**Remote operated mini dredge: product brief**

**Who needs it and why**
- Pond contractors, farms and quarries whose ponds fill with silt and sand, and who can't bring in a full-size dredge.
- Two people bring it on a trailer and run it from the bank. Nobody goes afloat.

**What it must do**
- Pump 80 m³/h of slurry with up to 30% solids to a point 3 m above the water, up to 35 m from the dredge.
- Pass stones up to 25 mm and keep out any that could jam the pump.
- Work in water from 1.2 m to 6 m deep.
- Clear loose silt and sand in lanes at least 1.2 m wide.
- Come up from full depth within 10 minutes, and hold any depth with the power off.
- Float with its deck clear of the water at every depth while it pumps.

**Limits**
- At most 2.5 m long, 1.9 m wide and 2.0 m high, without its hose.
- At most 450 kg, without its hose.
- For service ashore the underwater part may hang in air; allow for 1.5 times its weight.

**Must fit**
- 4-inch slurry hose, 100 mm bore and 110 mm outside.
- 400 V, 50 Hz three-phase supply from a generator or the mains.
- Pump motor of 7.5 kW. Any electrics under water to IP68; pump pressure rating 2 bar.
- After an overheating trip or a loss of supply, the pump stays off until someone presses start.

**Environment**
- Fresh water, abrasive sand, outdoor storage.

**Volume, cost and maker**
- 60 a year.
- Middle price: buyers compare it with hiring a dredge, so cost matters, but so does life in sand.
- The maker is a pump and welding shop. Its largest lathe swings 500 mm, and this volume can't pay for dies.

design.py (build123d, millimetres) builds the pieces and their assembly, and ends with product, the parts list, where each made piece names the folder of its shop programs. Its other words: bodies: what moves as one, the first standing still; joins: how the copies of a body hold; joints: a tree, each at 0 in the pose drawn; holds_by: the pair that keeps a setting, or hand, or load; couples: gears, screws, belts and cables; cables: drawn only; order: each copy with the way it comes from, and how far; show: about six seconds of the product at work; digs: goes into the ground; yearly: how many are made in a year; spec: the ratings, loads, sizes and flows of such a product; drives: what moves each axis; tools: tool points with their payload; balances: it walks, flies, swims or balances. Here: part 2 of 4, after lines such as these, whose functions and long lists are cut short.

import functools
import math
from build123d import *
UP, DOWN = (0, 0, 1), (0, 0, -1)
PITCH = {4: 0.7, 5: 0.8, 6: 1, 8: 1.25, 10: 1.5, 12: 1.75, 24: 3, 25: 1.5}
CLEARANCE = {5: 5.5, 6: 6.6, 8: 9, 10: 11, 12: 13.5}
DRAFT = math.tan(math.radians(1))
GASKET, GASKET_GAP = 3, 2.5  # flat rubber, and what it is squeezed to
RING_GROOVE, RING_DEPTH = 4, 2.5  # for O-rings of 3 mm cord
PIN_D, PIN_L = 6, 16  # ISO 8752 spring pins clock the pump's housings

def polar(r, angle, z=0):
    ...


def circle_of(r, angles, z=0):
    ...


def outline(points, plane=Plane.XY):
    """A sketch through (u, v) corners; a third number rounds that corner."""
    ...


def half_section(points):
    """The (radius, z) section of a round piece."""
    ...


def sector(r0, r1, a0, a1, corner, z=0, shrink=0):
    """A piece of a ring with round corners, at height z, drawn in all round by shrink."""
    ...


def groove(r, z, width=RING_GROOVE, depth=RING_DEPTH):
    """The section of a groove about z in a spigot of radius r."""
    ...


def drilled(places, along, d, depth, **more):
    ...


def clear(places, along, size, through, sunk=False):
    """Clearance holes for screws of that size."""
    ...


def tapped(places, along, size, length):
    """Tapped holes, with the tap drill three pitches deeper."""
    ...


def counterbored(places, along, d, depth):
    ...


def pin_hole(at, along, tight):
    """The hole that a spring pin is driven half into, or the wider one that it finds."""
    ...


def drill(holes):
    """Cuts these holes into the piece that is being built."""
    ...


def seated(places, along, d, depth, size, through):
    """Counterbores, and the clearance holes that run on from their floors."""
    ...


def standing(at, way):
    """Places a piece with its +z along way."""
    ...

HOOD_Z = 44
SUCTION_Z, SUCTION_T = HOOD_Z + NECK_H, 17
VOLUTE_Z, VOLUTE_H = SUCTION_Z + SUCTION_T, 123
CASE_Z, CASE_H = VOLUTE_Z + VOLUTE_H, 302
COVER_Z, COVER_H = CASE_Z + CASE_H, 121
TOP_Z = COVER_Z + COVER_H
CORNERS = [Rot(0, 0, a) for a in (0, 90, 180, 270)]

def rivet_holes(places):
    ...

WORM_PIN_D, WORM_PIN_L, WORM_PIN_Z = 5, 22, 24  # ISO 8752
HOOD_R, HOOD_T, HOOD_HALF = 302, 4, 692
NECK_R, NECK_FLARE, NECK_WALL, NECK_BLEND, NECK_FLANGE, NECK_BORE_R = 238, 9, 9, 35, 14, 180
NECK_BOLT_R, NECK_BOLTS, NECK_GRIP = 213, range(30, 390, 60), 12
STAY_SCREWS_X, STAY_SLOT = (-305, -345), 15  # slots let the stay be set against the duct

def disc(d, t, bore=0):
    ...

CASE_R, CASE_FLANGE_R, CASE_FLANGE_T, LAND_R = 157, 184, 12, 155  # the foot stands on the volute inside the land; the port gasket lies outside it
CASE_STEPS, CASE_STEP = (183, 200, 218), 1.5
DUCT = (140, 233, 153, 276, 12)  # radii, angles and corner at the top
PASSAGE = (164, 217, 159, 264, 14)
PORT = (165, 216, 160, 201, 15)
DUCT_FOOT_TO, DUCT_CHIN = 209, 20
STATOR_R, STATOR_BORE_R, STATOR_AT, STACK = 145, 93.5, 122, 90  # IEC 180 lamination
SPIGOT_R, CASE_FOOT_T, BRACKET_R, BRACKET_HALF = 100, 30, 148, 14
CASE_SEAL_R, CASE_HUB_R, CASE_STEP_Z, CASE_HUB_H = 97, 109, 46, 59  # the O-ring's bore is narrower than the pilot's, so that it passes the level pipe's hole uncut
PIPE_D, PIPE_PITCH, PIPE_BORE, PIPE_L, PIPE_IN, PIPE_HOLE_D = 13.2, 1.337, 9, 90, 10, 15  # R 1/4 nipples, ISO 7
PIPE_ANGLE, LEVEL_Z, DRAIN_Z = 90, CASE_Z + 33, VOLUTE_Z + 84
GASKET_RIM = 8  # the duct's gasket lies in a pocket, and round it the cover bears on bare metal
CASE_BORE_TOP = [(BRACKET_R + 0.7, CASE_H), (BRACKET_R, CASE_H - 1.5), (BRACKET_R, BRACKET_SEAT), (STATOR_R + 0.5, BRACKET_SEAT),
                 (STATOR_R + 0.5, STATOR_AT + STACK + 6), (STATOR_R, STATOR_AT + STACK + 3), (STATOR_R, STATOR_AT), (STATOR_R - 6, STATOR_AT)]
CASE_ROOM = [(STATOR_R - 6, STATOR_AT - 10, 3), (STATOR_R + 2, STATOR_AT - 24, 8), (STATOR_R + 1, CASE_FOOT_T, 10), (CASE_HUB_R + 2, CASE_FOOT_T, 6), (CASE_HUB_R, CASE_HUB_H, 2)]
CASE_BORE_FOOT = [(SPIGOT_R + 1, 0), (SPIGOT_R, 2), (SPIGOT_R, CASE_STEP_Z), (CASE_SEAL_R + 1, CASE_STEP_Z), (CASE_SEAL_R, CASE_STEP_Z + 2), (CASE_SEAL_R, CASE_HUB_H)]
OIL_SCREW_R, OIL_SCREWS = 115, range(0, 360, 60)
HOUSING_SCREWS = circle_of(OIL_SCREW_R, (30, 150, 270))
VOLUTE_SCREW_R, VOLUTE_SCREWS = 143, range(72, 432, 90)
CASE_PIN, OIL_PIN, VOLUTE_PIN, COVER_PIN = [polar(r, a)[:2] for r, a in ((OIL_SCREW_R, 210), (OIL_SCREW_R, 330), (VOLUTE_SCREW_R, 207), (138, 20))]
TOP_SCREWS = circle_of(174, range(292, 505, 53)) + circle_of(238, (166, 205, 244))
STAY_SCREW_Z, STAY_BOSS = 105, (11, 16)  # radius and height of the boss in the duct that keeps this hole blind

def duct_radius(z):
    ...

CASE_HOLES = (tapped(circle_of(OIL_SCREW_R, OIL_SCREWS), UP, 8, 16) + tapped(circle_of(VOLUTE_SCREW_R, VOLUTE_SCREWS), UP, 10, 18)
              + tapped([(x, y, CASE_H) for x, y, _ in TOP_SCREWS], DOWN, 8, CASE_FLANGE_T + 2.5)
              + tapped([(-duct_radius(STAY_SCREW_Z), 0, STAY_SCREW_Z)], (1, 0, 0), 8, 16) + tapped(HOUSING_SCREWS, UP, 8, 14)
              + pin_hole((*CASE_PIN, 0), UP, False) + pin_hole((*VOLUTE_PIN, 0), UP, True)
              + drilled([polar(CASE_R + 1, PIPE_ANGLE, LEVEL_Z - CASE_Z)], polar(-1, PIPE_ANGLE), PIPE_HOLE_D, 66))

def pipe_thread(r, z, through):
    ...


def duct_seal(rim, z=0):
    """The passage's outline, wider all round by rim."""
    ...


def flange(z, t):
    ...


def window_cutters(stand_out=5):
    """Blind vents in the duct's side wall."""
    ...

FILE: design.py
@functools.cache
def case_outside(stock=0):
    under = CASE_H - CASE_FLANGE_T
    wall = [(CASE_R - stock * DRAFT, -stock)]
    for k, z in enumerate(CASE_STEPS):
        wall += [(CASE_R + z * DRAFT + k * CASE_STEP, z - CASE_STEP), (CASE_R + z * DRAFT + (k + 1) * CASE_STEP, z)]
    wall += [(CASE_R + under * DRAFT + len(CASE_STEPS) * CASE_STEP, under, 4), (CASE_FLANGE_R - 2, under), (CASE_FLANGE_R - 2, CASE_H + stock)]
    with BuildPart() as body:
        loft([sector(*DUCT, -stock, (CASE_H + stock) * DRAFT), sector(*DUCT, CASE_H)])
        chin = half_section([(CASE_FLANGE_R - 4, -stock - 1), (260, -stock - 1), (260, DUCT_CHIN + 10), (CASE_FLANGE_R - 4, GASKET_GAP + 1)])
        revolve(chin.rotate(Axis.Z, DUCT_FOOT_TO), Axis.Z, 80, mode=Mode.SUBTRACT)
        revolve(half_section([(0, -stock), *wall, (0, CASE_H + stock)]), Axis.Z)
        add(flange(under, CASE_FLANGE_T + stock))
    return body.part


@functools.cache
def case_passage(past=1):
    with BuildPart() as body:
        extrude(sector(*PASSAGE, DUCT_CHIN + 10), CASE_H - DUCT_CHIN - 10 + past, dir=UP)
        extrude(sector(*PORT, -past), DUCT_CHIN + 11 + past, dir=UP)
        add(standing((-PASSAGE[1], 0, STAY_SCREW_Z), (1, 0, 0)) * boss((0, 0), STAY_BOSS[0], -2, STAY_BOSS[1]), mode=Mode.SUBTRACT)
    return body.part


def case_room(above, below):
    """The motor's room between two (radius, z) outlines, less the rib that the level pipe runs in."""
    z = LEVEL_Z - CASE_Z
    rib = outline([(-17, CASE_FOOT_T - 5), (17, CASE_FOOT_T - 5), (15, z + 16, 12), (-15, z + 16, 12)], Plane.YZ.offset(CASE_HUB_R - 5))
    with BuildPart() as body:
        revolve(half_section([(0, above[0][1]), *above, *CASE_ROOM, *below, (0, below[-1][1])]), Axis.Z)
        extrude(Rot(0, 0, PIPE_ANGLE) * rib, 50, dir=polar(1, PIPE_ANGLE), mode=Mode.SUBTRACT)
    return body.part


def make_motor_case():
    with BuildPart() as piece:
        add(case_outside())
        add(case_passage(), mode=Mode.SUBTRACT)
        add(window_cutters(), mode=Mode.SUBTRACT)
        add(case_room(CASE_BORE_TOP, CASE_BORE_FOOT[::-1]), mode=Mode.SUBTRACT)
        revolve(half_section([(LAND_R, -1), (260, -1), (260, GASKET_GAP), (LAND_R, GASKET_GAP)]), Axis.Z, mode=Mode.SUBTRACT)
        extrude(duct_seal(GASKET_RIM, CASE_H), GASKET_GAP, dir=DOWN, mode=Mode.SUBTRACT)
        drill(CASE_HOLES)
    return piece.part


COVER_R, COVER_TOP_R, COVER_FLANGE_T, COVER_DECK, COVER_WALL, COVER_RIM = 159, 151, 12, 107, 8, 9
OUTLET_XY, OUTLET_R, COLLAR_R = (-25, -158), 50, 70  # 4 inch outlet
FUNNEL, FUNNEL_ROOM = [(152, 230, 153, 276, 12), (106, 212, 222, 274, 38)], [PASSAGE, (116, 203, 229, 269, 30)]  # at the flange, and at the deck
FUNNEL_Z = (COVER_FLANGE_T - 1, COVER_DECK + 6)
COLLAR_SCREWS = circle_of(61, range(45, 405, 90))
COLLAR_SCREWS_XY = [(OUTLET_XY[0] + x, OUTLET_XY[1] + y) for x, y, _ in COLLAR_SCREWS]
CONE_XY, CONE_R, CONE_SCREWS = (34, 15), 46, circle_of(36, range(45, 405, 90))
LUG_X, LUG_Y = 112, -20  # over the centre of the head's weight under water
COVER_PADS = [((LUG_X, LUG_Y), 19), ((-LUG_X, LUG_Y), 19), (CONE_XY, CONE_R + 2)]
COVER_RECESS = BRACKET_HALF + 0.1
COVER_BORE = [(BRACKET_R + 1, 0), (BRACKET_R, 2), (BRACKET_R, COVER_RECESS), (BRACKET_R - 5, COVER_RECESS)]
COVER_FLANGE_HOLES = clear([(x, y, COVER_FLANGE_T) for x, y, _ in TOP_SCREWS], DOWN, 8, COVER_FLANGE_T) + pin_hole((*COVER_PIN, COVER_RECESS), UP, False)
PLUG_HOLE = counterbored([(*CONE_XY, COVER_H)], DOWN, 32, 25)
LUGS_XY, CONE_SCREWS_XY = [(LUG_X, LUG_Y), (-LUG_X, LUG_Y)], [(CONE_XY[0] + x, CONE_XY[1] + y) for x, y, _ in CONE_SCREWS]
COVER_HOLES = [hole for places, size, length in ((COLLAR_SCREWS_XY, 8, 14), (LUGS_XY, 12, 24), (CONE_SCREWS_XY, 6, 12)) for hole in tapped([(*xy, COVER_H) for xy in places], DOWN, size, length)]
COVER_BOSSES = [(COLLAR_SCREWS_XY[:2], 14, 31), (LUGS_XY, 16, 43), (CONE_SCREWS_XY, 13, 27)]  # radius and depth: 10 mm of metal part each wet hole from the terminal room


def funnel(ends, top=FUNNEL_Z[1]):
    """Gathers the duct into the outlet."""
    (low, high), shares = FUNNEL_Z, [k / 4 * (top - FUNNEL_Z[0]) / (FUNNEL_Z[1] - FUNNEL_Z[0]) for k in range(5)]
    return Solid.make_loft([sector(*[a + (b - a) * t for a, b in zip(*ends)], low + (high - low) * t).outer_wire() for t in shares])


def boss(xy, r, z0, z1, lean=3 * DRAFT):
    """A round pad that is r at z1, and wider toward z0."""
    return Pos(*xy, 0) * Solid.revolve(half_section([(0, z0), (r + abs(z1 - z0) * lean, z0), (r, z1), (0, z1)]), 360, Axis.Z)


@functools.cache
def cover_outside(stock=0):
    top = COVER_H + stock
    with BuildPart() as body:
        add(flange(-stock, COVER_FLANGE_T + stock))
        revolve(half_section([(0, 1), (COVER_R, 1), (COVER_TOP_R, COVER_H), (COVER_TOP_R - 0.1, top + 0.01), (COVER_TOP_R - COVER_RIM + (top - COVER_H) * 3 * DRAFT, top + 0.01),
                              (COVER_TOP_R - COVER_RIM - (COVER_H - COVER_DECK) * 3 * DRAFT, COVER_DECK, 4), (0, COVER_DECK)]), Axis.Z)
        add(funnel(FUNNEL))
        add(boss(OUTLET_XY, COLLAR_R + 1 - stock * DRAFT, -stock, top, DRAFT))
        add([boss(xy, r - stock * 3 * DRAFT, COVER_DECK - 1, top) for xy, r in COVER_PADS])
        rib = Plane((*OUTLET_XY, 0), x_dir=(LUG_X - OUTLET_XY[0], LUG_Y - OUTLET_XY[1], 0), z_dir=UP)  # leads the chain's pull to the outlet boss
        loft([outline([(60, -w), (200, -w), (200, w), (60, w)], rib.offset(z)) for w, z in ((16, COVER_DECK - 1), (6, COVER_H - 2))])
        split(bisect_by=Plane.XY.offset(top), keep=Keep.BOTTOM)
    return body.part


@functools.cache
def cover_passage(past=1):
    with BuildPart() as body:
        extrude(sector(*PASSAGE, -past), FUNNEL_Z[0] + past, dir=UP)
        add(funnel(FUNNEL_ROOM, COVER_DECK - COVER_WALL))
        with Locations((*OUTLET_XY, COVER_DECK - 22)):
            Cylinder(OUTLET_R, COVER_H - COVER_DECK + 22 + past, align=(Align.CENTER, Align.CENTER, Align.MIN))
        add([boss(xy, 9.5, COVER_DECK, COVER_H - 30) for xy in COLLAR_SCREWS_XY], mode=Mode.SUBTRACT)  # 10 mm of metal stay under each screw
    return body.part


@functools.cache
def cover_room(past=1):
    """The terminal room."""
    ceiling = COVER_DECK - COVER_WALL
    with BuildPart() as body:
        revolve(half_section([(0, -past), (BRACKET_R - 5, -past), (BRACKET_R - 5, BRACKET_HALF + 6), (BRACKET_R, BRACKET_HALF + 16), (COVER_TOP_R - COVER_WALL, ceiling, 8), (0, ceiling)]), Axis.Z)
        add(funnel(FUNNEL), mode=Mode.SUBTRACT)
        add(boss(OUTLET_XY, OUTLET_R + 12, ceiling + 1, COVER_DECK - 32), mode=Mode.SUBTRACT)
        add([boss(xy, r, ceiling + 1, COVER_H - depth) for places, r, depth in COVER_BOSSES for xy in places], mode=Mode.SUBTRACT)
        add(boss(COVER_PIN, 11, COVER_RECESS + 22, COVER_RECESS - 3), mode=Mode.SUBTRACT)
    return body.part


def make_top_cover():
    with BuildPart() as piece:
        add(cover_outside())
        add(cover_passage(), mode=Mode.SUBTRACT)
        add(cover_room(), mode=Mode.SUBTRACT)
        revolve(half_section([(0, 0), *COVER_BORE, (0, COVER_RECESS)]), Axis.Z, mode=Mode.SUBTRACT)
        drill(COVER_FLANGE_HOLES + PLUG_HOLE + COVER_HOLES)
    return piece.part


def gasket(face, holes=(), d=CLEARANCE[8]):
    with BuildPart() as piece:
        extrude(face, GASKET, dir=UP)
        if holes:
            with Locations(*holes):
                Hole(d / 2)
    return piece.part


def annulus(r, bore_r):
    return Face(Wire.make_circle(r), [Wire.make_circle(bore_r)])


def make_top_gasket():
    return gasket(Face(duct_seal(GASKET_RIM - 0.5).outer_wire(), [duct_seal(1).outer_wire()]))


def make_port_gasket():
    return gasket(Face(sector(LAND_R + 1, DUCT[1] - 5, PORT[2] - 5, PORT[3] + 5, 16).outer_wire(), [sector(*PORT).outer_wire()]))


CONE_H, CONE_SEAT, CONE_TOP_R = 66, 10, 16
CONE_SIDE = [(CONE_R - 1, 0), (CONE_R, 1), (CONE_R, 15), (CONE_TOP_R, CONE_H - 3), (CONE_TOP_R, CONE_H)]
CONE_RECESS = [(25, 0), (25, GASKET_GAP)]  # for the gasket; outside it metal bears on metal
GLAND_M = 25
GLAND_THREAD = drilled([(0, 0, CONE_H)], DOWN, GLAND_M - PITCH[GLAND_M], CONE_H + 8, tap=GLAND_M, tap_depth=14, pitch=PITCH[GLAND_M])  # M25 x 1.5, EN 60423
CONE_HOLES = clear([(x, y, CONE_SEAT) for x, y, _ in CONE_SCREWS], DOWN, 6, CONE_SEAT)
CONE_RIB, CONE_TUBE_R, CONE_FILLET = 8, 18, 8.5
PLUG_D, PLUG_TOP = 30, 15  # the cord's plug is potted into the cone
CONE_BORE = [(PLUG_D / 2 + 0.5, GASKET_GAP), (PLUG_D / 2, GASKET_GAP + 0.5), (PLUG_D / 2, PLUG_TOP)]


def cone_bay():
    """The room between two of the cone's ribs."""
    low, far = CONE_RIB / 2, 2 * CONE_R
    bay = (outline([(low, low), (far, low), (far, far), (low, far)]) - Face(Wire.make_circle(CONE_TUBE_R))).face()
    return Pos(0, 0, CONE_SEAT) * bay.fillet_2d(CONE_FILLET, bay.vertices().sort_by_distance((0, 0, 0))[:2])


def make_cone_gasket():
    return gasket(annulus(CONE_RECESS[0][0] - 0.5, PLUG_D / 2 + 2))


def make_gland_cone():
    """Cone, gland, cord and plug are one sealed set, which four screws free."""
    with BuildPart() as piece:
        revolve(half_section([(0, PLUG_TOP), *CONE_BORE[::-1], *CONE_RECESS[::-1], *CONE_SIDE, (0, CONE_H)]), Axis.Z)
        extrude([turn * cone_bay() for turn in CORNERS], CONE_H, dir=UP, mode=Mode.SUBTRACT)
        drill(GLAND_THREAD + CONE_HOLES)
    return piece.part


COLLAR_H, COLLAR_SOCKET_R, COLLAR_FLOOR, COLLAR_SEAT = 102, 52, 17, 88
COLLAR_SIDE = [(COLLAR_R - 1, 0), (COLLAR_R, 1), (COLLAR_R, COLLAR_H - 1), (COLLAR_R - 1, COLLAR_H)]
COLLAR_BORE = [(COLLAR_SOCKET_R + 0.7, COLLAR_H), (COLLAR_SOCKET_R, COLLAR_H - 2), (COLLAR_SOCKET_R, COLLAR_FLOOR), (OUTLET_R - 3, COLLAR_FLOOR), (OUTLET_R - 3, RING_DEPTH)]
COLLAR_RECESS = [(55, RING_DEPTH), (55, 0)]  # for the O-ring
COLLAR_RIBS_Z, COLLAR_RIB = (22, 40, 58, 76), (6, 2.5)  # grooves between the ribs: width and depth
SET_SCREW_Z, SET_SCREWS = 49, (90, 180)
COLLAR_SEATS, COLLAR_HOLES = seated([(x, y, COLLAR_H) for x, y, _ in COLLAR_SCREWS], DOWN, 14, COLLAR_H - COLLAR_SEAT, 8, COLLAR_H)
COLLAR_HOLES += [h for a in SET_SCREWS for h in tapped([polar(COLLAR_R, a, SET_SCREW_Z)], polar(-1, a), 8, 21)]


def make_outlet_collar():
    with BuildPart() as piece:
        revolve(half_section(COLLAR_SIDE + COLLAR_BORE + COLLAR_RECESS), Axis.Z)
        for z in COLLAR_RIBS_Z:
            revolve(groove(COLLAR_R, z, *COLLAR_RIB), Axis.Z, mode=Mode.SUBTRACT)
        drill(COLLAR_SEATS + COLLAR_HOLES)
    return piece.part


# The 4 inch slurry hose is bought with a moulded bend at its end, and a nipple bonded into the cuff under it. Cuff and nipple go into the collar,
# where an O-ring seals the nipple and two set screws hold it; only the nipple's end seats.
HOSE_D, HOSE_BORE, BEND_R, BEND_ANGLE, BEND_RUN = 110, 100, 70, 100, 110
BEND_AT = Pos(*OUTLET_XY, TOP_Z + COLLAR_H + 1)
BEND_END = Pos(0, BEND_R, 0) * Rot(-BEND_ANGLE, 0, 0) * Pos(0, -BEND_R, 0)
NIPPLE_AT = Pos(*OUTLET_XY, TOP_Z + COLLAR_FLOOR)
NIPPLE_R, NIPPLE_L, NIPPLE_BORE_R, NIPPLE_TAIL_R, CUFF_R, CUFF_L = COLLAR_SOCKET_R - 0.1, 45, 44, 47, 51.5, 41
NIPPLE_RING_Z, NIPPLE_LOCK = 12, (SET_SCREW_Z - COLLAR_FLOOR, 10, 1.9)  # the set screws' groove: place, width, depth


def make_hose_bend():
    ring = annulus(HOSE_D / 2, HOSE_BORE / 2)
    with BuildPart() as piece:
        revolve(ring, Axis((0, BEND_R, 0), (-1, 0, 0)), BEND_ANGLE)
        extrude(BEND_END * ring, BEND_RUN, dir=BEND_END.z_axis.direction)
        extrude(annulus(CUFF_R, NIPPLE_TAIL_R + 0.05), CUFF_L, dir=DOWN)
    return piece.part


def make_hose_nipple():
    top = NIPPLE_L + CUFF_L - 2
    with BuildPart() as piece:
        revolve(half_section([(NIPPLE_BORE_R, 0), (NIPPLE_R - 1, 0), (NIPPLE_R, 2), (NIPPLE_R, NIPPLE_L), (NIPPLE_TAIL_R, NIPPLE_L), (NIPPLE_TAIL_R, top), (NIPPLE_BORE_R, top)]), Axis.Z)
        revolve(groove(COLLAR_SOCKET_R, NIPPLE_RING_Z), Axis.Z, mode=Mode.SUBTRACT)
        revolve(groove(COLLAR_SOCKET_R, *NIPPLE_LOCK), Axis.Z, mode=Mode.SUBTRACT)
    return piece.part


# As the head goes down it draws the hose in through the hose float, which a lanyard keeps at its distance from the raft.
BUOY_R, BUOY_HALF, BUOY_WALL, BUOY_BORE = 106, 150, 4, HOSE_D + 4
BUOY_EYE_R, BUOY_EYE_ANGLE = 76, 215  # on its end toward the raft, beside and under the hose
BUOY_NUT = standing((BUOY_EYE_R, 0, -BUOY_HALF), DOWN)
BUOY_HOLES = rivet_holes([BUOY_NUT])


def buoy_section(inset=0):
    bore, flare = BUOY_BORE / 2 + inset, 4
    top = [(BUOY_R - inset, 0), (BUOY_R - inset - 3, BUOY_HALF - inset, 19 - inset), (bore + flare, BUOY_HALF - inset, 7 - inset), (bore, 0)]
    return half_section(top + [(p[0], -p[1], *p[2:]) for p in top[-2:0:-1]])


def make_hose_float():
    with BuildPart() as piece:
        revolve(buoy_section(), Axis.Z)
        revolve(buoy_section(BUOY_WALL), Axis.Z, mode=Mode.SUBTRACT)
        drill(BUOY_HOLES)
    return piece.part


# The stay's origin is the hood's crest on the pump's axis. It is cast apart from the pump, whose housings fill the lathe's swing
STAY_BACK, STAY_SWEEP = [(-225, 369), (-305, 78), (-455, -9)], 220  # its back runs out of the duct, and sweeps down into the hood
STAY_RIM_R, STAY_WEB, STAY_BLEND, STAY_TOP, STAY_TOE = 15, 18, 12, 326, -428
STAY_FRONT = [(-288, 0.1), (-286, 8), (-264, 8), (-249, 19), (-249, 100), (-243, 107), (-233, 160)]  # 2 mm off neck and volute
STAY_SCREW_H, STAY_GRIP = CASE_Z + STAY_SCREW_Z - HOOD_Z - HOOD_R, 10


def on_duct(h):
    """The duct's wall, so far over the hood's crest."""
    return -duct_radius(h - STAY_SCREW_H + STAY_SCREW_Z) - 0.1, h


STAY_SEAT_X = on_duct(STAY_SCREW_H)[0] - STAY_GRIP
STAY_SEATS = counterbored([(STAY_SEAT_X - 20, 0, STAY_SCREW_H)], (1, 0, 0), 18, 20)
STAY_HOLES = (tapped([(x, 0, 0) for x in STAY_SCREWS_X], UP, 8, 19)
              + clear([(STAY_SEAT_X, 0, STAY_SCREW_H)], (1, 0, 0), 10, STAY_GRIP))  # a size wide, for the welded hood's error


@functools.cache
def stay_body():
    """A round rim and its web, swept along the back and cut to fit pump and hood."""
    corners = [Vector(x, 0, z) for x, z in STAY_BACK]
    down = (corners[1] - corners[0]).normalized()
    with BuildSketch() as section:
        with Locations((STAY_RIM_R, 0)):
            Circle(STAY_RIM_R)
            Rectangle(STAY_SWEEP, STAY_WEB, align=(Align.MIN, Align.CENTER))
        fillet(section.vertices().filter_by_position(Axis.X, STAY_RIM_R, 2 * STAY_RIM_R, (False, False)), STAY_BLEND)
    fit = outline([(STAY_TOE, STAY_FRONT[0][1]), *STAY_FRONT, on_duct(STAY_SCREW_H - 40), on_duct(STAY_TOP), (STAY_TOE, STAY_TOP - 80)], Plane.XZ)
    with BuildPart() as body:
        with BuildLine() as back:
            FilletPolyline(*corners, radius=STAY_SWEEP)
        sweep(Plane(corners[0], x_dir=(-down.Z, 0, down.X), z_dir=down) * section.face(), path=back.wire())
        extrude(fit, STAY_RIM_R + 1, both=True, taper=1.5, mode=Mode.INTERSECT)
    return body.part


def make_stay():
    """A buttress from the hood's crest to the duct, against the motor's kick and the drag of the skids."""
    with BuildPart() as piece:
        add(stay_body())
        drill(STAY_SEATS + STAY_HOLES)
    return piece.part


# ---------------------------------------------------------------- wet end
VOLUTE_R, VOLUTE_SHOULDER, VOLUTE_WALL, CHANNEL_H, VOLUTE_BORE_R = 247, 71, 9, 61, 130
VOLUTE_RINGS = [(191, 99), (184, VOLUTE_H)]  # radius and top of the two steps
HUMP = [(150, 241, 146, 236, 20), (150, 231, 153, 210, 16)]  # round the port, at the shoulder and at the top
TONGUE_R, TONGUE_ANGLE, SPIRAL_END_R, SPIRAL_SWEEP = 142, 150, 192, 305  # the spiral grows clockwise, seen from above
VOLUTE_BORE = [(VOLUTE_BORE_R + 2.5, VOLUTE_H), (VOLUTE_BORE_R + 1.5, VOLUTE_H - 1), (VOLUTE_BORE_R + 1.5, CHANNEL_H + 20), (VOLUTE_BORE_R, CHANNEL_H + 16), (VOLUTE_BORE_R, CHANNEL_H)]
RELIEFS, RELIEF_ANGLES = [(120, 175, 82, 113), (141, 180, VOLUTE_SHOULDER, 91)], (216, 504)  # radii and heights of the cored rooms round the oil housing
SUCTION_SCREWS = (0, 120, 240)
SEAT_BORE, COPPER_RING = 17, (10.2, 16, 1.5)  # counterbore for a screw that seals on copper; DIN 7603 A: bore, outside, thickness
VOLUTE_SUNK, SKIRT_TAPER = 19, 5
VOLUTE_SEATS, VOLUTE_HOLES = seated(circle_of(VOLUTE_SCREW_R, VOLUTE_SCREWS, CHANNEL_H), UP, SEAT_BORE, VOLUTE_SUNK, 10, VOLUTE_H - CHANNEL_H)
VOLUTE_HOLES += (tapped(circle_of(NECK_BOLT_R, NECK_BOLTS), UP, 12, 24) + tapped(circle_of(NECK_BOLT_R, SUCTION_SCREWS), UP, 10, 21)
                 + drilled([polar(VOLUTE_RINGS[0][0] + 1, PIPE_ANGLE, DRAIN_Z - VOLUTE_Z)], polar(-1, PIPE_ANGLE), PIPE_HOLE_D, 70)
                 + pin_hole((*VOLUTE_PIN, VOLUTE_H), DOWN, False))
GASKET_R = 230  # outside it the suction cover's rim bears on the volute, and stops the squeeze


def channel_outline(grow=0, z=0):
    """The spiral, its throat under the port, and the tongue."""
    steps = [k / 12 for k in range(13)]
    spiral = [polar(TONGUE_R + grow + (SPIRAL_END_R - TONGUE_R) * t, TONGUE_ANGLE - SPIRAL_SWEEP * t, z) for t in steps]
    edges = [Edge.make_three_point_arc(*spiral[k:k + 3]) for k in range(0, 12, 2)]
    throat = circle_of(PORT[1] + 2 + grow, (PORT[3] + grow / 4, 180, PORT[2] - 1 - grow / 4), z)
    back = polar(PORT[0] - 4 + grow, PORT[2] - 1 - grow, z)
    edges += [Edge.make_line(spiral[-1], throat[0]), Edge.make_three_point_arc(*throat)]
    edges += [Edge.make_line(throat[2], back), Edge.make_line(back, spiral[0])]
    face = Face(Wire(edges))
    return face.fillet_2d(12, [face.vertices().sort_by_distance(p)[0] for p in (throat[0], throat[2])])


@functools.cache
def volute_outside(stock=0):
    (r1, z1), (r2, z2) = VOLUTE_RINGS
    with BuildPart() as body:
        revolve(half_section([(0, -stock), (VOLUTE_R + stock * DRAFT, -stock), (VOLUTE_R - VOLUTE_SHOULDER * DRAFT, VOLUTE_SHOULDER, 7), (r1 + 1, VOLUTE_SHOULDER, 4),
                              (r1, z1, 3), (r2 + 0.5, z1, 2), (r2, z2), (r2 - stock * DRAFT - 0.01, z2 + stock + 0.01), (0, z2 + stock + 0.01)]), Axis.Z)
        loft([sector(*HUMP[0], VOLUTE_SHOULDER - 4), sector(*HUMP[1], VOLUTE_H), sector(*HUMP[1], VOLUTE_H + 6, 0.3)], ruled=True)
        split(bisect_by=Plane.XY.offset(VOLUTE_H + stock), keep=Keep.BOTTOM)
    return body.part


@functools.cache
def volute_inside(past=1):
    with BuildPart() as pockets:  # between the spiral's wall and the skirt
        with BuildSketch(Plane.XY.offset(-past)):
            Circle(VOLUTE_R - VOLUTE_WALL)
            add(channel_outline(VOLUTE_WALL + 2), mode=Mode.SUBTRACT)
            add(sector(150, 260, NECK_BOLTS[2], NECK_BOLTS[3], 5), mode=Mode.SUBTRACT)
            for angle in (*NECK_BOLTS, *SUCTION_SCREWS):
                with Locations(polar(NECK_BOLT_R + 20, angle)):
                    SlotOverall(68, 28, rotation=angle, mode=Mode.SUBTRACT)
        extrude(amount=CHANNEL_H + past)
        skirt = VOLUTE_R - VOLUTE_WALL - 0.3  # it thickens toward the shoulder that feeds it
        revolve(half_section([(0, -past), (skirt, -past), (skirt - SKIRT_TAPER, CHANNEL_H), (0, CHANNEL_H)]), Axis.Z, mode=Mode.INTERSECT)
    with BuildPart() as relief:
        for r0, r1, z0, z1 in RELIEFS:
            extrude(sector(r0, r1, *RELIEF_ANGLES, 8, z0), z1 - z0, dir=UP)
        with BuildSketch():
            for angle in VOLUTE_SCREWS:
                with Locations(polar(VOLUTE_SCREW_R, angle)):
                    SlotOverall(120, 28, rotation=angle)
        extrude(amount=VOLUTE_H, mode=Mode.SUBTRACT)
    with BuildPart() as body:
        extrude(channel_outline(0, -past), CHANNEL_H + past, dir=UP)
        extrude(sector(*PORT, CHANNEL_H - 1), VOLUTE_H - CHANNEL_H + 1 + past, dir=UP)
        add([pockets.part, relief.part])
    return body.part


def make_volute():
    with BuildPart() as piece:
        add(volute_outside())
        add(volute_inside(), mode=Mode.SUBTRACT)
        revolve(half_section([(0, VOLUTE_H), *VOLUTE_BORE, (0, CHANNEL_H)]), Axis.Z, mode=Mode.SUBTRACT)
        drill(VOLUTE_SEATS + VOLUTE_HOLES)
    return piece.part


def make_volute_gasket():
    with BuildPart() as piece:
        add(gasket(Face(Wire.make_circle(GASKET_R - 1), [channel_outline().outer_wire()]), circle_of(NECK_BOLT_R, SUCTION_SCREWS), CLEARANCE[10]))
        with Locations(*circle_of(NECK_BOLT_R, NECK_BOLTS)):
            Hole(CLEARANCE[12] / 2)
    return piece.part


WEAR_R, WEAR_T, THROAT_R, EYE_R, WEAR_GAP = 132.5, 22, 80, 65, 1
WEAR_HRC, WEAR_ALLOWANCE = 55, 6
DISH_R, DISH_FLOOR, DISH_UNDER = 146, -8, -22
SUCTION_SPIGOT_R, SUCTION_SPIGOT_Z, SUCTION_FACE = NECK_BORE_R - 0.2, -6, SUCTION_T - GASKET_GAP
ADJUST_R, PULL_SCREWS, JACK_SCREWS = 121, (0, 120, 240), (60, 180, 300)
MOUTH_R, MOUTH_UNDER, STRAINER_SCREWS = 102, -30, circle_of(89, range(15, 375, 60))  # the raised face that the strainer is screwed to
SUCTION_MOUTH = [(THROAT_R, MOUTH_UNDER), (MOUTH_R - 1, MOUTH_UNDER), (MOUTH_R, MOUTH_UNDER + 1)]
SUCTION_UNDER = [(MOUTH_R, DISH_UNDER), (DISH_R - 1, DISH_UNDER), (DISH_R, DISH_UNDER + 1), (DISH_R, SUCTION_SPIGOT_Z), (SUCTION_SPIGOT_R - 2, SUCTION_SPIGOT_Z),
                 (SUCTION_SPIGOT_R, SUCTION_SPIGOT_Z + 2), (SUCTION_SPIGOT_R, 0), (NECK_R - 1, 0), (NECK_R, 1), (NECK_R, SUCTION_T)]
SUCTION_RIM = [(GASKET_R, SUCTION_T), (GASKET_R, SUCTION_FACE)]
SUCTION_BORE = [(WEAR_R + 1.5, SUCTION_FACE), (WEAR_R + 0.5, SUCTION_FACE - 1), (WEAR_R + 0.5, DISH_FLOOR), (THROAT_R + 1, DISH_FLOOR), (THROAT_R, DISH_FLOOR - 2), (THROAT_R, MOUTH_UNDER)]
SUCTION_HOLES = (clear(circle_of(NECK_BOLT_R, NECK_BOLTS), UP, 12, SUCTION_T) + clear(circle_of(NECK_BOLT_R, SUCTION_SCREWS), UP, 10, SUCTION_T, True)
                 + clear(circle_of(ADJUST_R, PULL_SCREWS, DISH_UNDER), UP, 8, DISH_FLOOR - DISH_UNDER) + tapped(circle_of(ADJUST_R, JACK_SCREWS, DISH_UNDER), UP, 8, DISH_FLOOR - DISH_UNDER + 3)
                 + tapped([(x, y, MOUTH_UNDER) for x, y, _ in STRAINER_SCREWS], UP, 8, 12.5))


def make_suction_cover():
    with BuildPart() as piece:
        revolve(half_section(SUCTION_MOUTH + SUCTION_UNDER + SUCTION_RIM + SUCTION_BORE[:-1]), Axis.Z)
        drill(SUCTION_HOLES)
    return piece.part


WEAR_Z, WEAR_RING_Z = VOLUTE_Z - WEAR_T, -13
WEAR_UNDER = [(EYE_R + 6, -22), (THROAT_R - 1.1, -22), (THROAT_R - 0.1, -20), (THROAT_R - 0.1, 0), (WEAR_R - 1, 0), (WEAR_R, 1), (WEAR_R, WEAR_T)]
WEAR_BORE = [(EYE_R + 6, WEAR_T), (EYE_R, WEAR_T - 6), (EYE_R, -14), (EYE_R + 6, -22)]
WEAR_HOLES = tapped(circle_of(ADJUST_R, PULL_SCREWS), UP, 8, 13.5)  # blind, and outside the vanes' sweep


def make_wear_plate():
    """Three screws pull it down on three jack screws, which set its gap to the vanes and take up 6 mm of wear."""
    with BuildPart() as piece:
        revolve(half_section(WEAR_UNDER + WEAR_BORE[:-1]), Axis.Z)
        revolve(groove(THROAT_R, WEAR_RING_Z), Axis.Z, mode=Mode.SUBTRACT)
        drill(WEAR_HOLES)
    return piece.part


# 220 mm at 1450 rpm lifts about 17 m at no flow, 11 m at 90 m3/h and 5 m at 149 m3/h, where it takes 7.2 kW with the agitator in slurry
# of 1.2 kg/l. Eye (41), vanes (40) and tongue (32) pass whatever the strainer's holes let in.
# The back vanes throw sand off the shaft, and take 1.1 bar off the seals: 0.2 bar is left at 90 m3/h, 0.9 against a shut hose.
IMPELLER_Z, IMPELLER_R, VANE_H, SHROUD_T, VANES, VANE_T = VOLUTE_Z + WEAR_GAP, 110, 40, 10, 3, 12
BACK_VANES, BACK_VANE_FROM, BACK_VANE_T, BACK_VANE_TOP, BACK_VANE_SLOPE = 6, 50, 10, 56, 0.2
VANE_LINE = [(50, 0), (78, 55), (104, 95)]  # radius and angle: swept back from a clockwise turn
HUB_R, HUB_FROM, HUB_TO, SEAT_D = 30, 9, 51, 35
KEY_W, KEY_H, KEY_L, KEY_SUNK, KEY_AT = 10, 8, 32, 5, 23  # DIN 6885 A; KEY_AT is its middle above the hub's foot
KEYWAY_TO = SEAT_D / 2 + 3.3


def vane_sketch(line, t, z):
    """A curved blade with round ends."""
    return Pos(0, 0, z) * Face(Wire([Edge.make_three_point_arc(*[polar(r, a) for r, a in line])]).offset_2d(t / 2))


def vanes(line, t, count, z_tip, z_root, blend=3):
    """Blades that hang from z_root, where they are t thick and blend into their disc, and thin toward their tips."""
    foot = [(t + 2 * blend * (1 - math.sin(a)), z_root - blend * (1 - math.cos(a))) for a in map(math.radians, (90, 60, 30))]
    sections = [(t - 3 * DRAFT * (z_root - z_tip), z_tip), *foot, (t + 2.4 * blend, z_root + 0.1)]
    blade = Solid.make_loft([vane_sketch(line, *section).outer_wire() for section in sections], ruled=True)
    return [blade.rotate(Axis.Z, 360 / count * k) for k in range(count)]


SHROUD_TOP = VANE_H + SHROUD_T
IMPELLER_BACK = [(SEAT_D / 2, HUB_TO), (HUB_R, HUB_TO), (HUB_R, SHROUD_TOP), (IMPELLER_R, SHROUD_TOP), (IMPELLER_R, VANE_H)]
IMPELLER_HUB = [(HUB_R + 2, VANE_H, 10), (HUB_R, HUB_FROM)]


def back_vanes(top=BACK_VANE_TOP, reach=IMPELLER_R):
    """Straight ribs on the shroud's back, with sloping sides."""
    sections = []
    for z in (SHROUD_TOP - 1, top):
        lean = BACK_VANE_SLOPE * (z - SHROUD_TOP)
        near, half = BACK_VANE_FROM + lean, BACK_VANE_T / 2 - lean
        sections.append(outline([(near, -half, 2), (reach + 2, -half), (reach + 2, half), (near, half, 2)], Plane.XY.offset(z)).outer_wire())
    rib = Solid.make_loft(sections, ruled=True)
    return [rib.rotate(Axis.Z, 360 / BACK_VANES * (k + 0.5)) for k in range(BACK_VANES)]


def make_impeller():
    with BuildPart() as piece:
        add(vanes(VANE_LINE, VANE_T, VANES, 0, VANE_H) + back_vanes())
        Cylinder(IMPELLER_R, 3 * VANE_H, mode=Mode.INTERSECT)
        revolve(half_section(IMPELLER_BACK + IMPELLER_HUB + [(SEAT_D / 2, HUB_FROM)]), Axis.Z)
        Box(KEYWAY_TO, KEY_W, 3 * HUB_TO, align=(Align.MIN, Align.CENTER, Align.CENTER), mode=Mode.SUBTRACT)
    return piece.part


# The paddles end 50 mm over the skids' soles, inside a guard, and a steady bearing just above them takes the blows of stones off the shaft and
# its seals. At 10 m/s they put some 1.5 kW into the 70 litres under the tank, several times what keeps sand afloat there.
SHANK_D, SHANK_L, SHANK_STUD, THREAD_D, THREAD_RELIEF_D = 48, 292, 28, 24, 19.5
SHANK_Z = IMPELLER_Z + HUB_FROM - SHANK_L
SHANK_PILOT, SHANK_PILOT_ROOM, STEADY_D, STEADY_JOURNAL, STEADY_HRC = 15, 2, 40, 70, 50  # the shaft's seat reaches so far into the shank, and centres it
SHANK_SIDE = [(THREAD_D / 2 - 2.2, -SHANK_STUD), (THREAD_D / 2, 2.2 - SHANK_STUD), (THREAD_D / 2, 0), (STEADY_D / 2 - 1, 0), (STEADY_D / 2, 2), (STEADY_D / 2, STEADY_JOURNAL),
              (SHANK_D / 2, STEADY_JOURNAL + 10), (SHANK_D / 2, SHANK_L - 1), (SHANK_D / 2 - 1, SHANK_L)]
SHANK_SOCKET_Z = SHANK_L - SHANK_PILOT - SHANK_PILOT_ROOM

SHANK_SOCKET = [(SEAT_D / 2 + 0.5, SHANK_L), (SEAT_D / 2, SHANK_L - 1), (SEAT_D / 2, SHANK_SOCKET_Z)]
SHANK_THREAD = tapped([(0, 0, SHANK_L)], DOWN, THREAD_D, SHANK_PILOT + 42)
TOMMY_Z = 300  # over the soles
SHANK_BAR_HOLE = drilled([(0, SHANK_D / 2, TOMMY_Z - SHANK_Z)], (0, -1, 0), 12, SHANK_D + 6)
THREAD_RELIEF = 6


def make_agitator_shank():
    """The impeller's nut, drawn out to carry the agitator; running tightens both threads, and threadlocker holds them if it is started backward."""
    with BuildPart() as piece:
        revolve(half_section([(0, -SHANK_STUD), *SHANK_SIDE, *SHANK_SOCKET, (0, SHANK_SOCKET_Z)]), Axis.Z)
        revolve(groove(THREAD_D / 2, -THREAD_RELIEF / 2, THREAD_RELIEF, (THREAD_D - THREAD_RELIEF_D) / 2), Axis.Z, mode=Mode.SUBTRACT)
        drill(SHANK_THREAD + SHANK_BAR_HOLE)
    return piece.part


AGITATOR_R, AGITATOR_DISC, AGITATOR_HUB, PADDLE_H, PADDLE_LINE = 66, 14, 30, 48, [(22, 0), (37, 26), (50, 42)]
AGITATOR_HOLES = tapped([(0, 0, 0)], DOWN, THREAD_D, AGITATOR_HUB + 7)


@functools.cache
def agitator_body(stock=0):
    with BuildPart() as body:
        revolve(half_section([(0, stock), (AGITATOR_R + stock * DRAFT + 0.01, stock), (AGITATOR_R - 0.3, -AGITATOR_DISC, 4), (27, -AGITATOR_DISC, 6), (25, -AGITATOR_HUB, 4), (0, -AGITATOR_HUB)]), Axis.Z)
        add(vanes(PADDLE_LINE, 14, 3, -PADDLE_H, -AGITATOR_DISC))
    return body.part


def make_agitator():
    with BuildPart() as piece:
        add(agitator_body())
        drill(AGITATOR_HOLES)
    return piece.part


# The strainer is the suction pipe. It draws just over the agitator, through its holes at 1.7 m/s, and the slurry rises in it at 2.1 m/s: nearly
# three times as fast as the largest stone that the holes let in sinks. It also carries the steady bearing and the guard.
BASKET_R, BASKET_WALL, BASKET_T, MESH_D, BASKET_GAP = 69, 3, 8, 28, 0.2
BASKET_Z, BASKET_RING_Z = SHANK_Z + 6 + BASKET_T, SUCTION_Z + MOUTH_UNDER - BASKET_T
BASKET_H = BASKET_RING_Z - BASKET_Z
BASKET_ROWS = [(20, MESH_D, 12), (54, MESH_D, 12), (TOMMY_Z - BASKET_Z, 14, 2)]  # height, hole and count; the last lets the air out of the hood, and a tommy bar into the shank
BASKET_HOLES = [(360 * (k + 0.5) / count, z, d) for z, d, count in BASKET_ROWS for k in range(count)]
BASKET_SCREW_HOLE = 10  # wide, so that the steady bearing centres the strainer on the shank before the screws are tightened
GUARD_R, GUARD_LEG_W, GUARD_BEND, GUARD_Z, GUARD_T, GUARD_W = 100, 30, 12, 30, 6, 18  # the legs stand further from the agitator than a stone of 28 mm
GUARD_LEG_H = BASKET_Z - GUARD_Z - GUARD_T
STEADY_OUT, STEADY_L, STEADY_PLAY, STEADY_PRESS, STEADY_FLUTES = 55, 50, 0.15, 0.05, 8
STEADY_Z, STEADY_HOUSING_D, STEADY_HOUSING_L, STEADY_LIP_R = BASKET_Z - BASKET_T, 64, 55, 25
STEADY_SIDE = [(STEADY_HOUSING_D / 2 - 0.5, 0), (STEADY_HOUSING_D / 2, 0.5), (STEADY_HOUSING_D / 2, STEADY_HOUSING_L - 3), (STEADY_HOUSING_D / 2 - 3, STEADY_HOUSING_L)]
STEADY_BORE = [(STEADY_OUT / 2 + 0.7, 0), (STEADY_OUT / 2, 1.4), (STEADY_OUT / 2, STEADY_L), (STEADY_LIP_R, STEADY_L), (STEADY_LIP_R, STEADY_HOUSING_L)]


def make_strainer_wall():
    with BuildPart() as piece:
        section = half_section([(BASKET_R - BASKET_WALL, 0), (BASKET_R, 0), (BASKET_R, BASKET_H), (BASKET_R - BASKET_WALL, BASKET_H)])
        revolve(section.rotate(Axis.Z, BASKET_GAP / 2), Axis.Z, 360 - BASKET_GAP)
        for size in sorted({d for *_, d in BASKET_HOLES}):
            flare = size / 2 * BASKET_WALL / BASKET_R  # rolling opens the holes outward
            with Locations(*[standing(polar(BASKET_R - BASKET_WALL, a, z), polar(1, a)) for a, z, d in BASKET_HOLES if d == size]):
                Cone(size / 2 - flare, size / 2 + flare, 4 * BASKET_WALL, mode=Mode.SUBTRACT)
    return piece.part


def floor_outline(reach):
    """The strainer's floor, with four flat arms that reach so far."""
    with BuildSketch() as star:
        Circle(BASKET_R + 5)
        for angle in (0, 90):
            Rectangle(2 * reach, GUARD_LEG_W, rotation=angle)
        Circle(STEADY_HOUSING_D / 2 + 0.15, mode=Mode.SUBTRACT)
    return star.face()


def make_strainer_floor():
    """Its arms are bent down round the agitator, and carry the guard ring. The origin is in its top."""
    t, root = BASKET_T, GUARD_R - GUARD_BEND - 2
    leg = [(root, 0), (GUARD_R + t, 0, GUARD_BEND + t), (GUARD_R + t, -GUARD_LEG_H), (GUARD_R, -GUARD_LEG_H), (GUARD_R, -t, GUARD_BEND), (root, -t)]
    with BuildPart() as piece:
        extrude(floor_outline(root), t, dir=DOWN)
        extrude([turn * half_section(leg) for turn in CORNERS], GUARD_LEG_W / 2, both=True)
    return piece.part


def make_guard_ring():
    """Meets the bed and its stones before the paddles do; a driver reaches the strainer's screws through it."""
    bore = 2 * (GUARD_R - 2)
    return disc(bore + 2 * GUARD_W, GUARD_T, bore)


def make_strainer_ring():
    with BuildPart() as piece:
        add(disc(2 * MOUTH_R, BASKET_T, 2 * (BASKET_R - BASKET_WALL)))
        with Locations(*STRAINER_SCREWS):
            Hole(BASKET_SCREW_HOLE / 2)
    return piece.part


def make_steady_housing():
    """Welded into the strainer's floor, and then bored square to its ring."""
    with BuildPart() as piece:
        revolve(half_section(STEADY_SIDE + STEADY_BORE[::-1]), Axis.Z)
    return piece.part


def make_steady_bearing():
    """The pump draws water up through its flutes, which flushes the sand out."""
    with BuildPart() as piece:
        add(disc(STEADY_OUT + STEADY_PRESS, STEADY_L, STEADY_D + STEADY_PLAY))
        with PolarLocations(STEADY_D / 2, STEADY_FLUTES):
            Hole(2.5)
    return piece.part


# ---------------------------------------------------------------- shaft, bearings and seals
OIL_Z, OIL_H, OIL_FLOOR = IMPELLER_Z + BACK_VANE_TOP + 1, 50, 17
SLEEVE_R, SEAL_SEAT_R, SEAL_SEAT_H, SEAL_HEAD_H, BELLOWS_AT, SHAFT_HOLE_R = 22.5, 31.5, 12, 30, 12, 24.5  # EN 12756, size 45
LIP_R, LIP_H, OIL_BOSS_R, OIL_BOSS_Z = 31, 7, 46, -5  # DIN 3760, 45 x 62 x 7; grease fills the room between it and the lower seal
RETAINER_R, RETAINER_T, SEAT_NOSE_R, RETAINER_SCREWS = 48, 3, 27, circle_of(40, (30, 150, 270))
RETAINER_Z = OIL_FLOOR - RETAINER_T
OIL_RING_Z = 13
OIL_R = VOLUTE_BORE_R - 0.1
OIL_SIDE = [(OIL_BOSS_R - 1, OIL_BOSS_Z), (OIL_BOSS_R, OIL_BOSS_Z + 1), (OIL_BOSS_R, 0), (OIL_R - 1, 0), (OIL_R, 2), (OIL_R, OIL_H - 1), (OIL_R - 1, OIL_H)]
OIL_BORE = [(SPIGOT_R + 1, OIL_H), (SPIGOT_R, OIL_H - 2), (SPIGOT_R, OIL_FLOOR), (RETAINER_R + 0.5, OIL_FLOOR), (RETAINER_R + 0.5, RETAINER_Z), (SEAL_SEAT_R + 0.7, RETAINER_Z),
            (SEAL_SEAT_R, RETAINER_Z - 1.5), (SEAL_SEAT_R, OIL_FLOOR - SEAL_SEAT_H), (SHAFT_HOLE_R, OIL_FLOOR - SEAL_SEAT_H)]
LIP_BORE = [(LIP_R + 0.5, OIL_BOSS_Z), (LIP_R, OIL_BOSS_Z + 1), (LIP_R, OIL_BOSS_Z + LIP_H), (SHAFT_HOLE_R, OIL_BOSS_Z + LIP_H)]
OIL_SUNK = 10
OIL_SEATS, OIL_HOLES = seated(circle_of(OIL_SCREW_R, OIL_SCREWS), UP, SEAT_BORE, OIL_SUNK, 8, OIL_H)
OIL_HOLES += (pipe_thread(OIL_R, DRAIN_Z - OIL_Z, OIL_R - SPIGOT_R) + pin_hole((*OIL_PIN, OIL_H), DOWN, False)
              + tapped([(x, y, RETAINER_Z) for x, y, _ in RETAINER_SCREWS], DOWN, 5, 9))


def make_oil_housing():
    """Holds 1.6 litres of ISO VG 32 round the two seals. With the pump upright, oil is pumped in at the drain pipe until it runs from the level pipe."""
    with BuildPart() as piece:
        revolve(half_section(OIL_SIDE + OIL_BORE + LIP_BORE[::-1]), Axis.Z)
        revolve(groove(VOLUTE_BORE_R, OIL_RING_Z), Axis.Z, mode=Mode.SUBTRACT)
        drill(OIL_SEATS + OIL_HOLES)
    return piece.part


def make_seat_retainer():
    """Keeps the lower seal's seat in its bore against the pump's pressure."""
    with BuildPart() as piece:
        add(disc(2 * RETAINER_R, RETAINER_T, 2 * SEAT_NOSE_R + 0.6))
        with Locations(*RETAINER_SCREWS):
            Hole(CLEARANCE[5] / 2)
    return piece.part


def make_oil_pipe():
    return disc(PIPE_D, PIPE_L, PIPE_BORE)


def make_pipe_cap():
    with BuildPart() as piece:
        with BuildSketch():
            RegularPolygon(8.5, 6, major_radius=False)
        extrude(amount=PIPE_IN + 5)
        Cylinder(PIPE_D / 2, PIPE_IN + 2, align=(Align.CENTER, Align.CENTER, Align.MIN), mode=Mode.SUBTRACT)
    return piece.part


def slotted_pin(d, length):
    r, wall = d / 2, d / 5
    with BuildPart() as piece:
        revolve(half_section([(r - wall, 0), (r - 0.4, 0), (r, wall), (r, length - wall), (r - 0.4, length), (r - wall, length)]), Axis.Z)
        Box(d, 0.6, 3 * length, align=(Align.MIN, Align.CENTER, Align.CENTER), mode=Mode.SUBTRACT)
    return piece.part


def make_spring_pin():
    return slotted_pin(PIN_D, PIN_L)


def make_worm_pin():
    return slotted_pin(WORM_PIN_D, WORM_PIN_L)


LOWER_BEARING, UPPER_BEARING = (45, 100, 25), (35, 80, 21)  # 6309 and 6307: bore, outside, width
HOUSING_Z, HOUSING_FLANGE_T = OIL_Z + OIL_H, CASE_Z - OIL_Z - OIL_H
# The upper seal hangs on a boss, 12 mm under the oil's level. The 0.17 litres of air lie in a ring round it, where four screw bosses stop the swirl.
DOME_R, DOME_H, DOME_BOSS_R, AIR_TOP, TOWER_R, TOWER_H, BEARINGS_AT = 84, 31, 54, 60, 72, 99, 53
HOUSING_STEP, HOUSING_SHOULDER = HOUSING_FLANGE_T + CASE_STEP_Z - 1, HOUSING_FLANGE_T + CASE_HUB_H
HOUSING_RINGS, HOUSING_FOOT = [(SPIGOT_R, -5.5), (CASE_SEAL_R, HOUSING_SHOULDER - 6.5)], -11
PILOT_R, HOUSING_SEAL_R = SPIGOT_R - 0.05, CASE_SEAL_R - 0.1
HOUSING_UNDER = [(PILOT_R - 0.7, HOUSING_FOOT), (PILOT_R, HOUSING_FOOT + 1.5), (PILOT_R, 0), (OIL_R - 1, 0), (OIL_R - 0.5, 0.5), (OIL_R - 0.5, HOUSING_FLANGE_T)]
HOUSING_TOP = [(PILOT_R, HOUSING_FLANGE_T), (PILOT_R, HOUSING_STEP - 1.5), (PILOT_R - 0.7, HOUSING_STEP), (HOUSING_SEAL_R, HOUSING_STEP), (HOUSING_SEAL_R, HOUSING_SHOULDER - 2),
               (HOUSING_SEAL_R - 1, HOUSING_SHOULDER), (TOWER_R + 4, HOUSING_SHOULDER), (TOWER_R, HOUSING_SHOULDER + 4), (TOWER_R, TOWER_H - 1), (TOWER_R - 1, TOWER_H)]
HOUSING_BORE = [(51, TOWER_H), (50, TOWER_H - 1), (50, BEARINGS_AT), (45, BEARINGS_AT), (45, BEARINGS_AT - 4), (SHAFT_HOLE_R, BEARINGS_AT - 4), (SHAFT_HOLE_R, DOME_H + SEAL_SEAT_H)]
HOUSING_SEAT = [(SEAL_SEAT_R, DOME_H + SEAL_SEAT_H), (SEAL_SEAT_R, DOME_H + 2), (SEAL_SEAT_R + 1, DOME_H)]
CAP_SCREWS = circle_of(61, range(45, 405, 90))
HOUSING_HOLES = (clear(circle_of(OIL_SCREW_R, OIL_SCREWS), UP, 8, HOUSING_FLANGE_T) + clear(HOUSING_SCREWS, UP, 8, HOUSING_FLANGE_T, True)
                 + clear([(x, y, TOWER_H) for x, y, _ in CAP_SCREWS], DOWN, 8, TOWER_H - DOME_H) + pipe_thread(PILOT_R, LEVEL_Z - HOUSING_Z, PILOT_R - DOME_R)
                 + pin_hole((*CASE_PIN, HOUSING_FLANGE_T), DOWN, True) + pin_hole((*OIL_PIN, 0), UP, True))


def oil_dome(stock=0):
    """The cored room in the bearing housing, with stock under its boss."""
    low, roof = HOUSING_FOOT - 4, DOME_H - stock
    with BuildPart() as body:
        revolve(half_section([(0, low), (DOME_R, low), (DOME_R, AIR_TOP, 6), (DOME_BOSS_R + 6, AIR_TOP, 6), (DOME_BOSS_R - stock * 6 / (AIR_TOP - DOME_H), roof), (0, roof)]), Axis.Z)
        add([boss((x, y), 10 - 3 * DRAFT * stock, AIR_TOP + 1, roof) for x, y, _ in CAP_SCREWS], mode=Mode.SUBTRACT)
    return body.part


def make_bearing_housing():
    """Three screws of its own keep it and the rotor in the case while the oil housing is off."""
    with BuildPart() as piece:
        revolve(half_section([(SEAL_SEAT_R + 1, HOUSING_FOOT)] + HOUSING_UNDER + HOUSING_TOP + HOUSING_BORE + HOUSING_SEAT), Axis.Z)
        add(oil_dome(), mode=Mode.SUBTRACT)
        for ring in HOUSING_RINGS:
            revolve(groove(*ring), Axis.Z, mode=Mode.SUBTRACT)
        drill(HOUSING_HOLES)
    return piece.part


CAP_T, CAP_RECESS = 15, BEARINGS_AT + 2 * LOWER_BEARING[2] - TOWER_H
CAP_SIDE = [(TOWER_R - 1, 0), (TOWER_R, 1), (TOWER_R, CAP_T - 1), (TOWER_R - 1, CAP_T)]
CAP_BORE = [(50.6, 0), (50.1, 0.5), (50.1, CAP_RECESS), (45, CAP_RECESS), (45, CAP_RECESS + 2), (30.5, CAP_RECESS + 2), (30.5, CAP_T)]
CAP_HOLES = tapped(CAP_SCREWS, UP, 8, CAP_T + 3)


def make_bearing_cover():
    with BuildPart() as piece:
        revolve(half_section(CAP_SIDE + CAP_BORE[::-1]), Axis.Z)
        drill(CAP_HOLES)
    return piece.part


BRACKET_SIDE = [(BRACKET_R - 0.75, -BRACKET_HALF), (BRACKET_R - 0.05, 1.5 - BRACKET_HALF), (BRACKET_R - 0.05, BRACKET_HALF - 1.5), (BRACKET_R - 0.75, BRACKET_HALF)]
BRACKET_BOSS, PRELOAD_ROOM = -UPPER_BEARING[2] - 1, 1.6
BRACKET_BORE = [(41, BRACKET_BOSS), (40, BRACKET_BOSS + 1), (40, PRELOAD_ROOM), (25, PRELOAD_ROOM), (25, BRACKET_HALF)]  # the bearing floats under its spring
BRACKET_WEB = [(52, BRACKET_BOSS), (54, 4, 6), (BRACKET_R - 13, 4, 6), (BRACKET_R - 12, -BRACKET_HALF)]
BRACKET_RINGS_Z, BEARING_RING_Z = (-7, 7), -10  # an O-ring round the bearing keeps it from creeping
GROMMET_XY, GROMMET_D, EARTH_XY = (-10, 112), 24, [(80, 20), (102, 20)]
BRIDGE_T, BRIDGE_H, BRIDGE_W, BRIDGE_HALF, BRIDGE_FOOT = 3, 50, 50, 32, 22
BRIDGE_SCREWS = [(0, k * (BRIDGE_HALF + BRIDGE_FOOT - 9)) for k in (-1, 1)]
BRACKET_HOLES = (drilled([(*GROMMET_XY, BRACKET_HALF)], DOWN, GROMMET_D, 20) + tapped([(x, y, BRACKET_HALF) for x, y in EARTH_XY], DOWN, 6, 13)
                 + tapped([(CONE_XY[0] + x, CONE_XY[1] + y, BRACKET_HALF) for x, y in BRIDGE_SCREWS], DOWN, 5, 9) + pin_hole((*COVER_PIN, BRACKET_HALF), DOWN, True))


def make_bearing_bracket():
    """Centres the top cover on the case and is shut in between them; its pin keeps the socket under the cord's plug."""
    with BuildPart() as piece:
        revolve(half_section(BRACKET_SIDE + BRACKET_BORE[::-1] + BRACKET_WEB), Axis.Z)
        for z in BRACKET_RINGS_Z:
            revolve(groove(BRACKET_R, z), Axis.Z, mode=Mode.SUBTRACT)
        with Locations((0, 0, BEARING_RING_Z)):
            Cylinder(UPPER_BEARING[1] / 2 + RING_DEPTH, RING_GROOVE, mode=Mode.SUBTRACT)
        drill(BRACKET_HOLES)
    return piece.part


SHAFT_Z = IMPELLER_Z + HUB_FROM - SHANK_PILOT - 37
BEARINGS_Z, STACK_Z = HOUSING_Z + BEARINGS_AT, CASE_Z + STATOR_AT
SLEEVE_Z = IMPELLER_Z + HUB_TO
SLEEVE_L, ROTOR_BORE, CIRCLIP_T = BEARINGS_Z - 6 - SLEEVE_Z, 55, 1.75
SHAFT_STEPS = [(d, z - SHAFT_Z) for d, z in (  # each diameter and where it ends; bearing seats are k6
    (THREAD_D, IMPELLER_Z + HUB_FROM - SHANK_PILOT), (SEAT_D - 0.03, SLEEVE_Z + SLEEVE_L), (45.02, BEARINGS_Z + 2 * LOWER_BEARING[2]), (60, STACK_Z),
    (ROTOR_BORE + 0.06, STACK_Z + STACK), (44, COVER_Z - UPPER_BEARING[2]), (35.02, COVER_Z))]
SHAFT_L = SHAFT_STEPS[-1][1]
SHAFT_GROOVES = [(THREAD_D / 2, SHAFT_STEPS[0][1] - THREAD_RELIEF / 2, THREAD_RELIEF, (THREAD_D - THREAD_RELIEF_D) / 2),  # radius, middle, width, depth
                 (SEAT_D / 2, OIL_Z + 12 - SHAFT_Z, 3.15, 2), (22.5, BEARINGS_Z - SHAFT_Z - 0.925, 1.85, 1.25)]
KEY_Z = IMPELLER_Z + HUB_FROM + KEY_AT


def shaft_side():
    """The shaft's outline, with a chamfer at each step."""
    points, z = [], 0
    radii = [0] + [d / 2 for d, _ in SHAFT_STEPS] + [0]
    for k, (d, end) in enumerate(SHAFT_STEPS):
        r, c = d / 2, 2.2 if k == 0 else 0.7
        points += [(r - c, z), (r, z + c)] if r > radii[k] else [(r, z)]
        points += [(r, end - 0.7), (r - 0.7, end)] if r > radii[k + 2] else [(r, end)]
        z = end
    return points


def make_shaft():
    with BuildPart() as piece:
        revolve(half_section([(0, 0), *shaft_side(), (0, SHAFT_L)]), Axis.Z)
        for cut in SHAFT_GROOVES:
            revolve(groove(*cut), Axis.Z, mode=Mode.SUBTRACT)
        with BuildSketch(Plane.YZ.offset(SEAT_D / 2 - KEY_SUNK)):
            with Locations((0, KEY_Z - SHAFT_Z)):
                SlotOverall(KEY_L, KEY_W, rotation=90)
        extrude(amount=KEY_H, mode=Mode.SUBTRACT)
    return piece.part


COLLAR_AT, COLLAR_T = OIL_Z + OIL_FLOOR + SEAL_HEAD_H - SLEEVE_Z, 4
SLEEVE_SIDE = [(SLEEVE_R - 0.7, 0), (SLEEVE_R, 1.5), (SLEEVE_R, COLLAR_AT), (29, COLLAR_AT), (29, COLLAR_AT + COLLAR_T), (SLEEVE_R, COLLAR_AT + COLLAR_T), (SLEEVE_R, SLEEVE_L - 2), (SLEEVE_R - 0.7, SLEEVE_L)]
SLEEVE_BORE = [(SEAT_D / 2 + 0.7, SLEEVE_L), (SEAT_D / 2, SLEEVE_L - 2), (SEAT_D / 2, 0)]


def make_seal_sleeve():
    """Both seals' springs bear on its collar."""
    with BuildPart() as piece:
        revolve(half_section(SLEEVE_SIDE + SLEEVE_BORE), Axis.Z)
    return piece.part


def turned(points):
    with BuildPart() as piece:
        revolve(half_section(points), Axis.Z)
    return piece.part


def make_seal_seat():
    r, shoulder = SEAL_SEAT_R - 2.5, SEAL_SEAT_H - RETAINER_T
    return turned([(SLEEVE_R + 1, 0), (r, 0), (r, shoulder), (SEAT_NOSE_R, shoulder), (SEAT_NOSE_R, SEAL_SEAT_H), (SLEEVE_R + 1, SEAL_SEAT_H)])


def make_lip_seal():
    """Its lip faces the impeller."""
    return turned([(LIP_R + 0.15, 0), (LIP_R + 0.15, LIP_H), (SLEEVE_R + 1, LIP_H), (SLEEVE_R + 1, 4.5), (SLEEVE_R - 0.3, 2), (SLEEVE_R + 0.7, 1), (SLEEVE_R + 2.5, 1),
                   (SLEEVE_R + 2.5, LIP_H - 2), (LIP_R - 2, LIP_H - 2), (LIP_R - 2, 0)])


def make_seat_rubber():
    return disc(2 * SEAL_SEAT_R + 0.8, SEAL_SEAT_H - 3, 2 * SEAL_SEAT_R - 5)


def make_seal_bellows():
    """Grips the sleeve, and so turns the face ring."""
    return disc(2 * SLEEVE_R + 4, SEAL_HEAD_H - BELLOWS_AT, 2 * SLEEVE_R - 0.7)


def make_seal_head():
    """Face ring, cup and spring."""
    with BuildPart() as piece:
        revolve(half_section([(SLEEVE_R + 2, 0), (SEAT_NOSE_R - 0.5, 0), (SEAT_NOSE_R - 0.5, 2), (31, 2), (31, 9), (26, 9), (26, SEAL_HEAD_H - 4), (30, SEAL_HEAD_H - 4), (30, SEAL_HEAD_H),
                              (SLEEVE_R + 2, SEAL_HEAD_H)]), Axis.Z)
        with Locations(*[(0, 0, z) for z in (11.5, 17.5, 23.5)]):
            Torus(27.4, 1.8)
    return piece.part
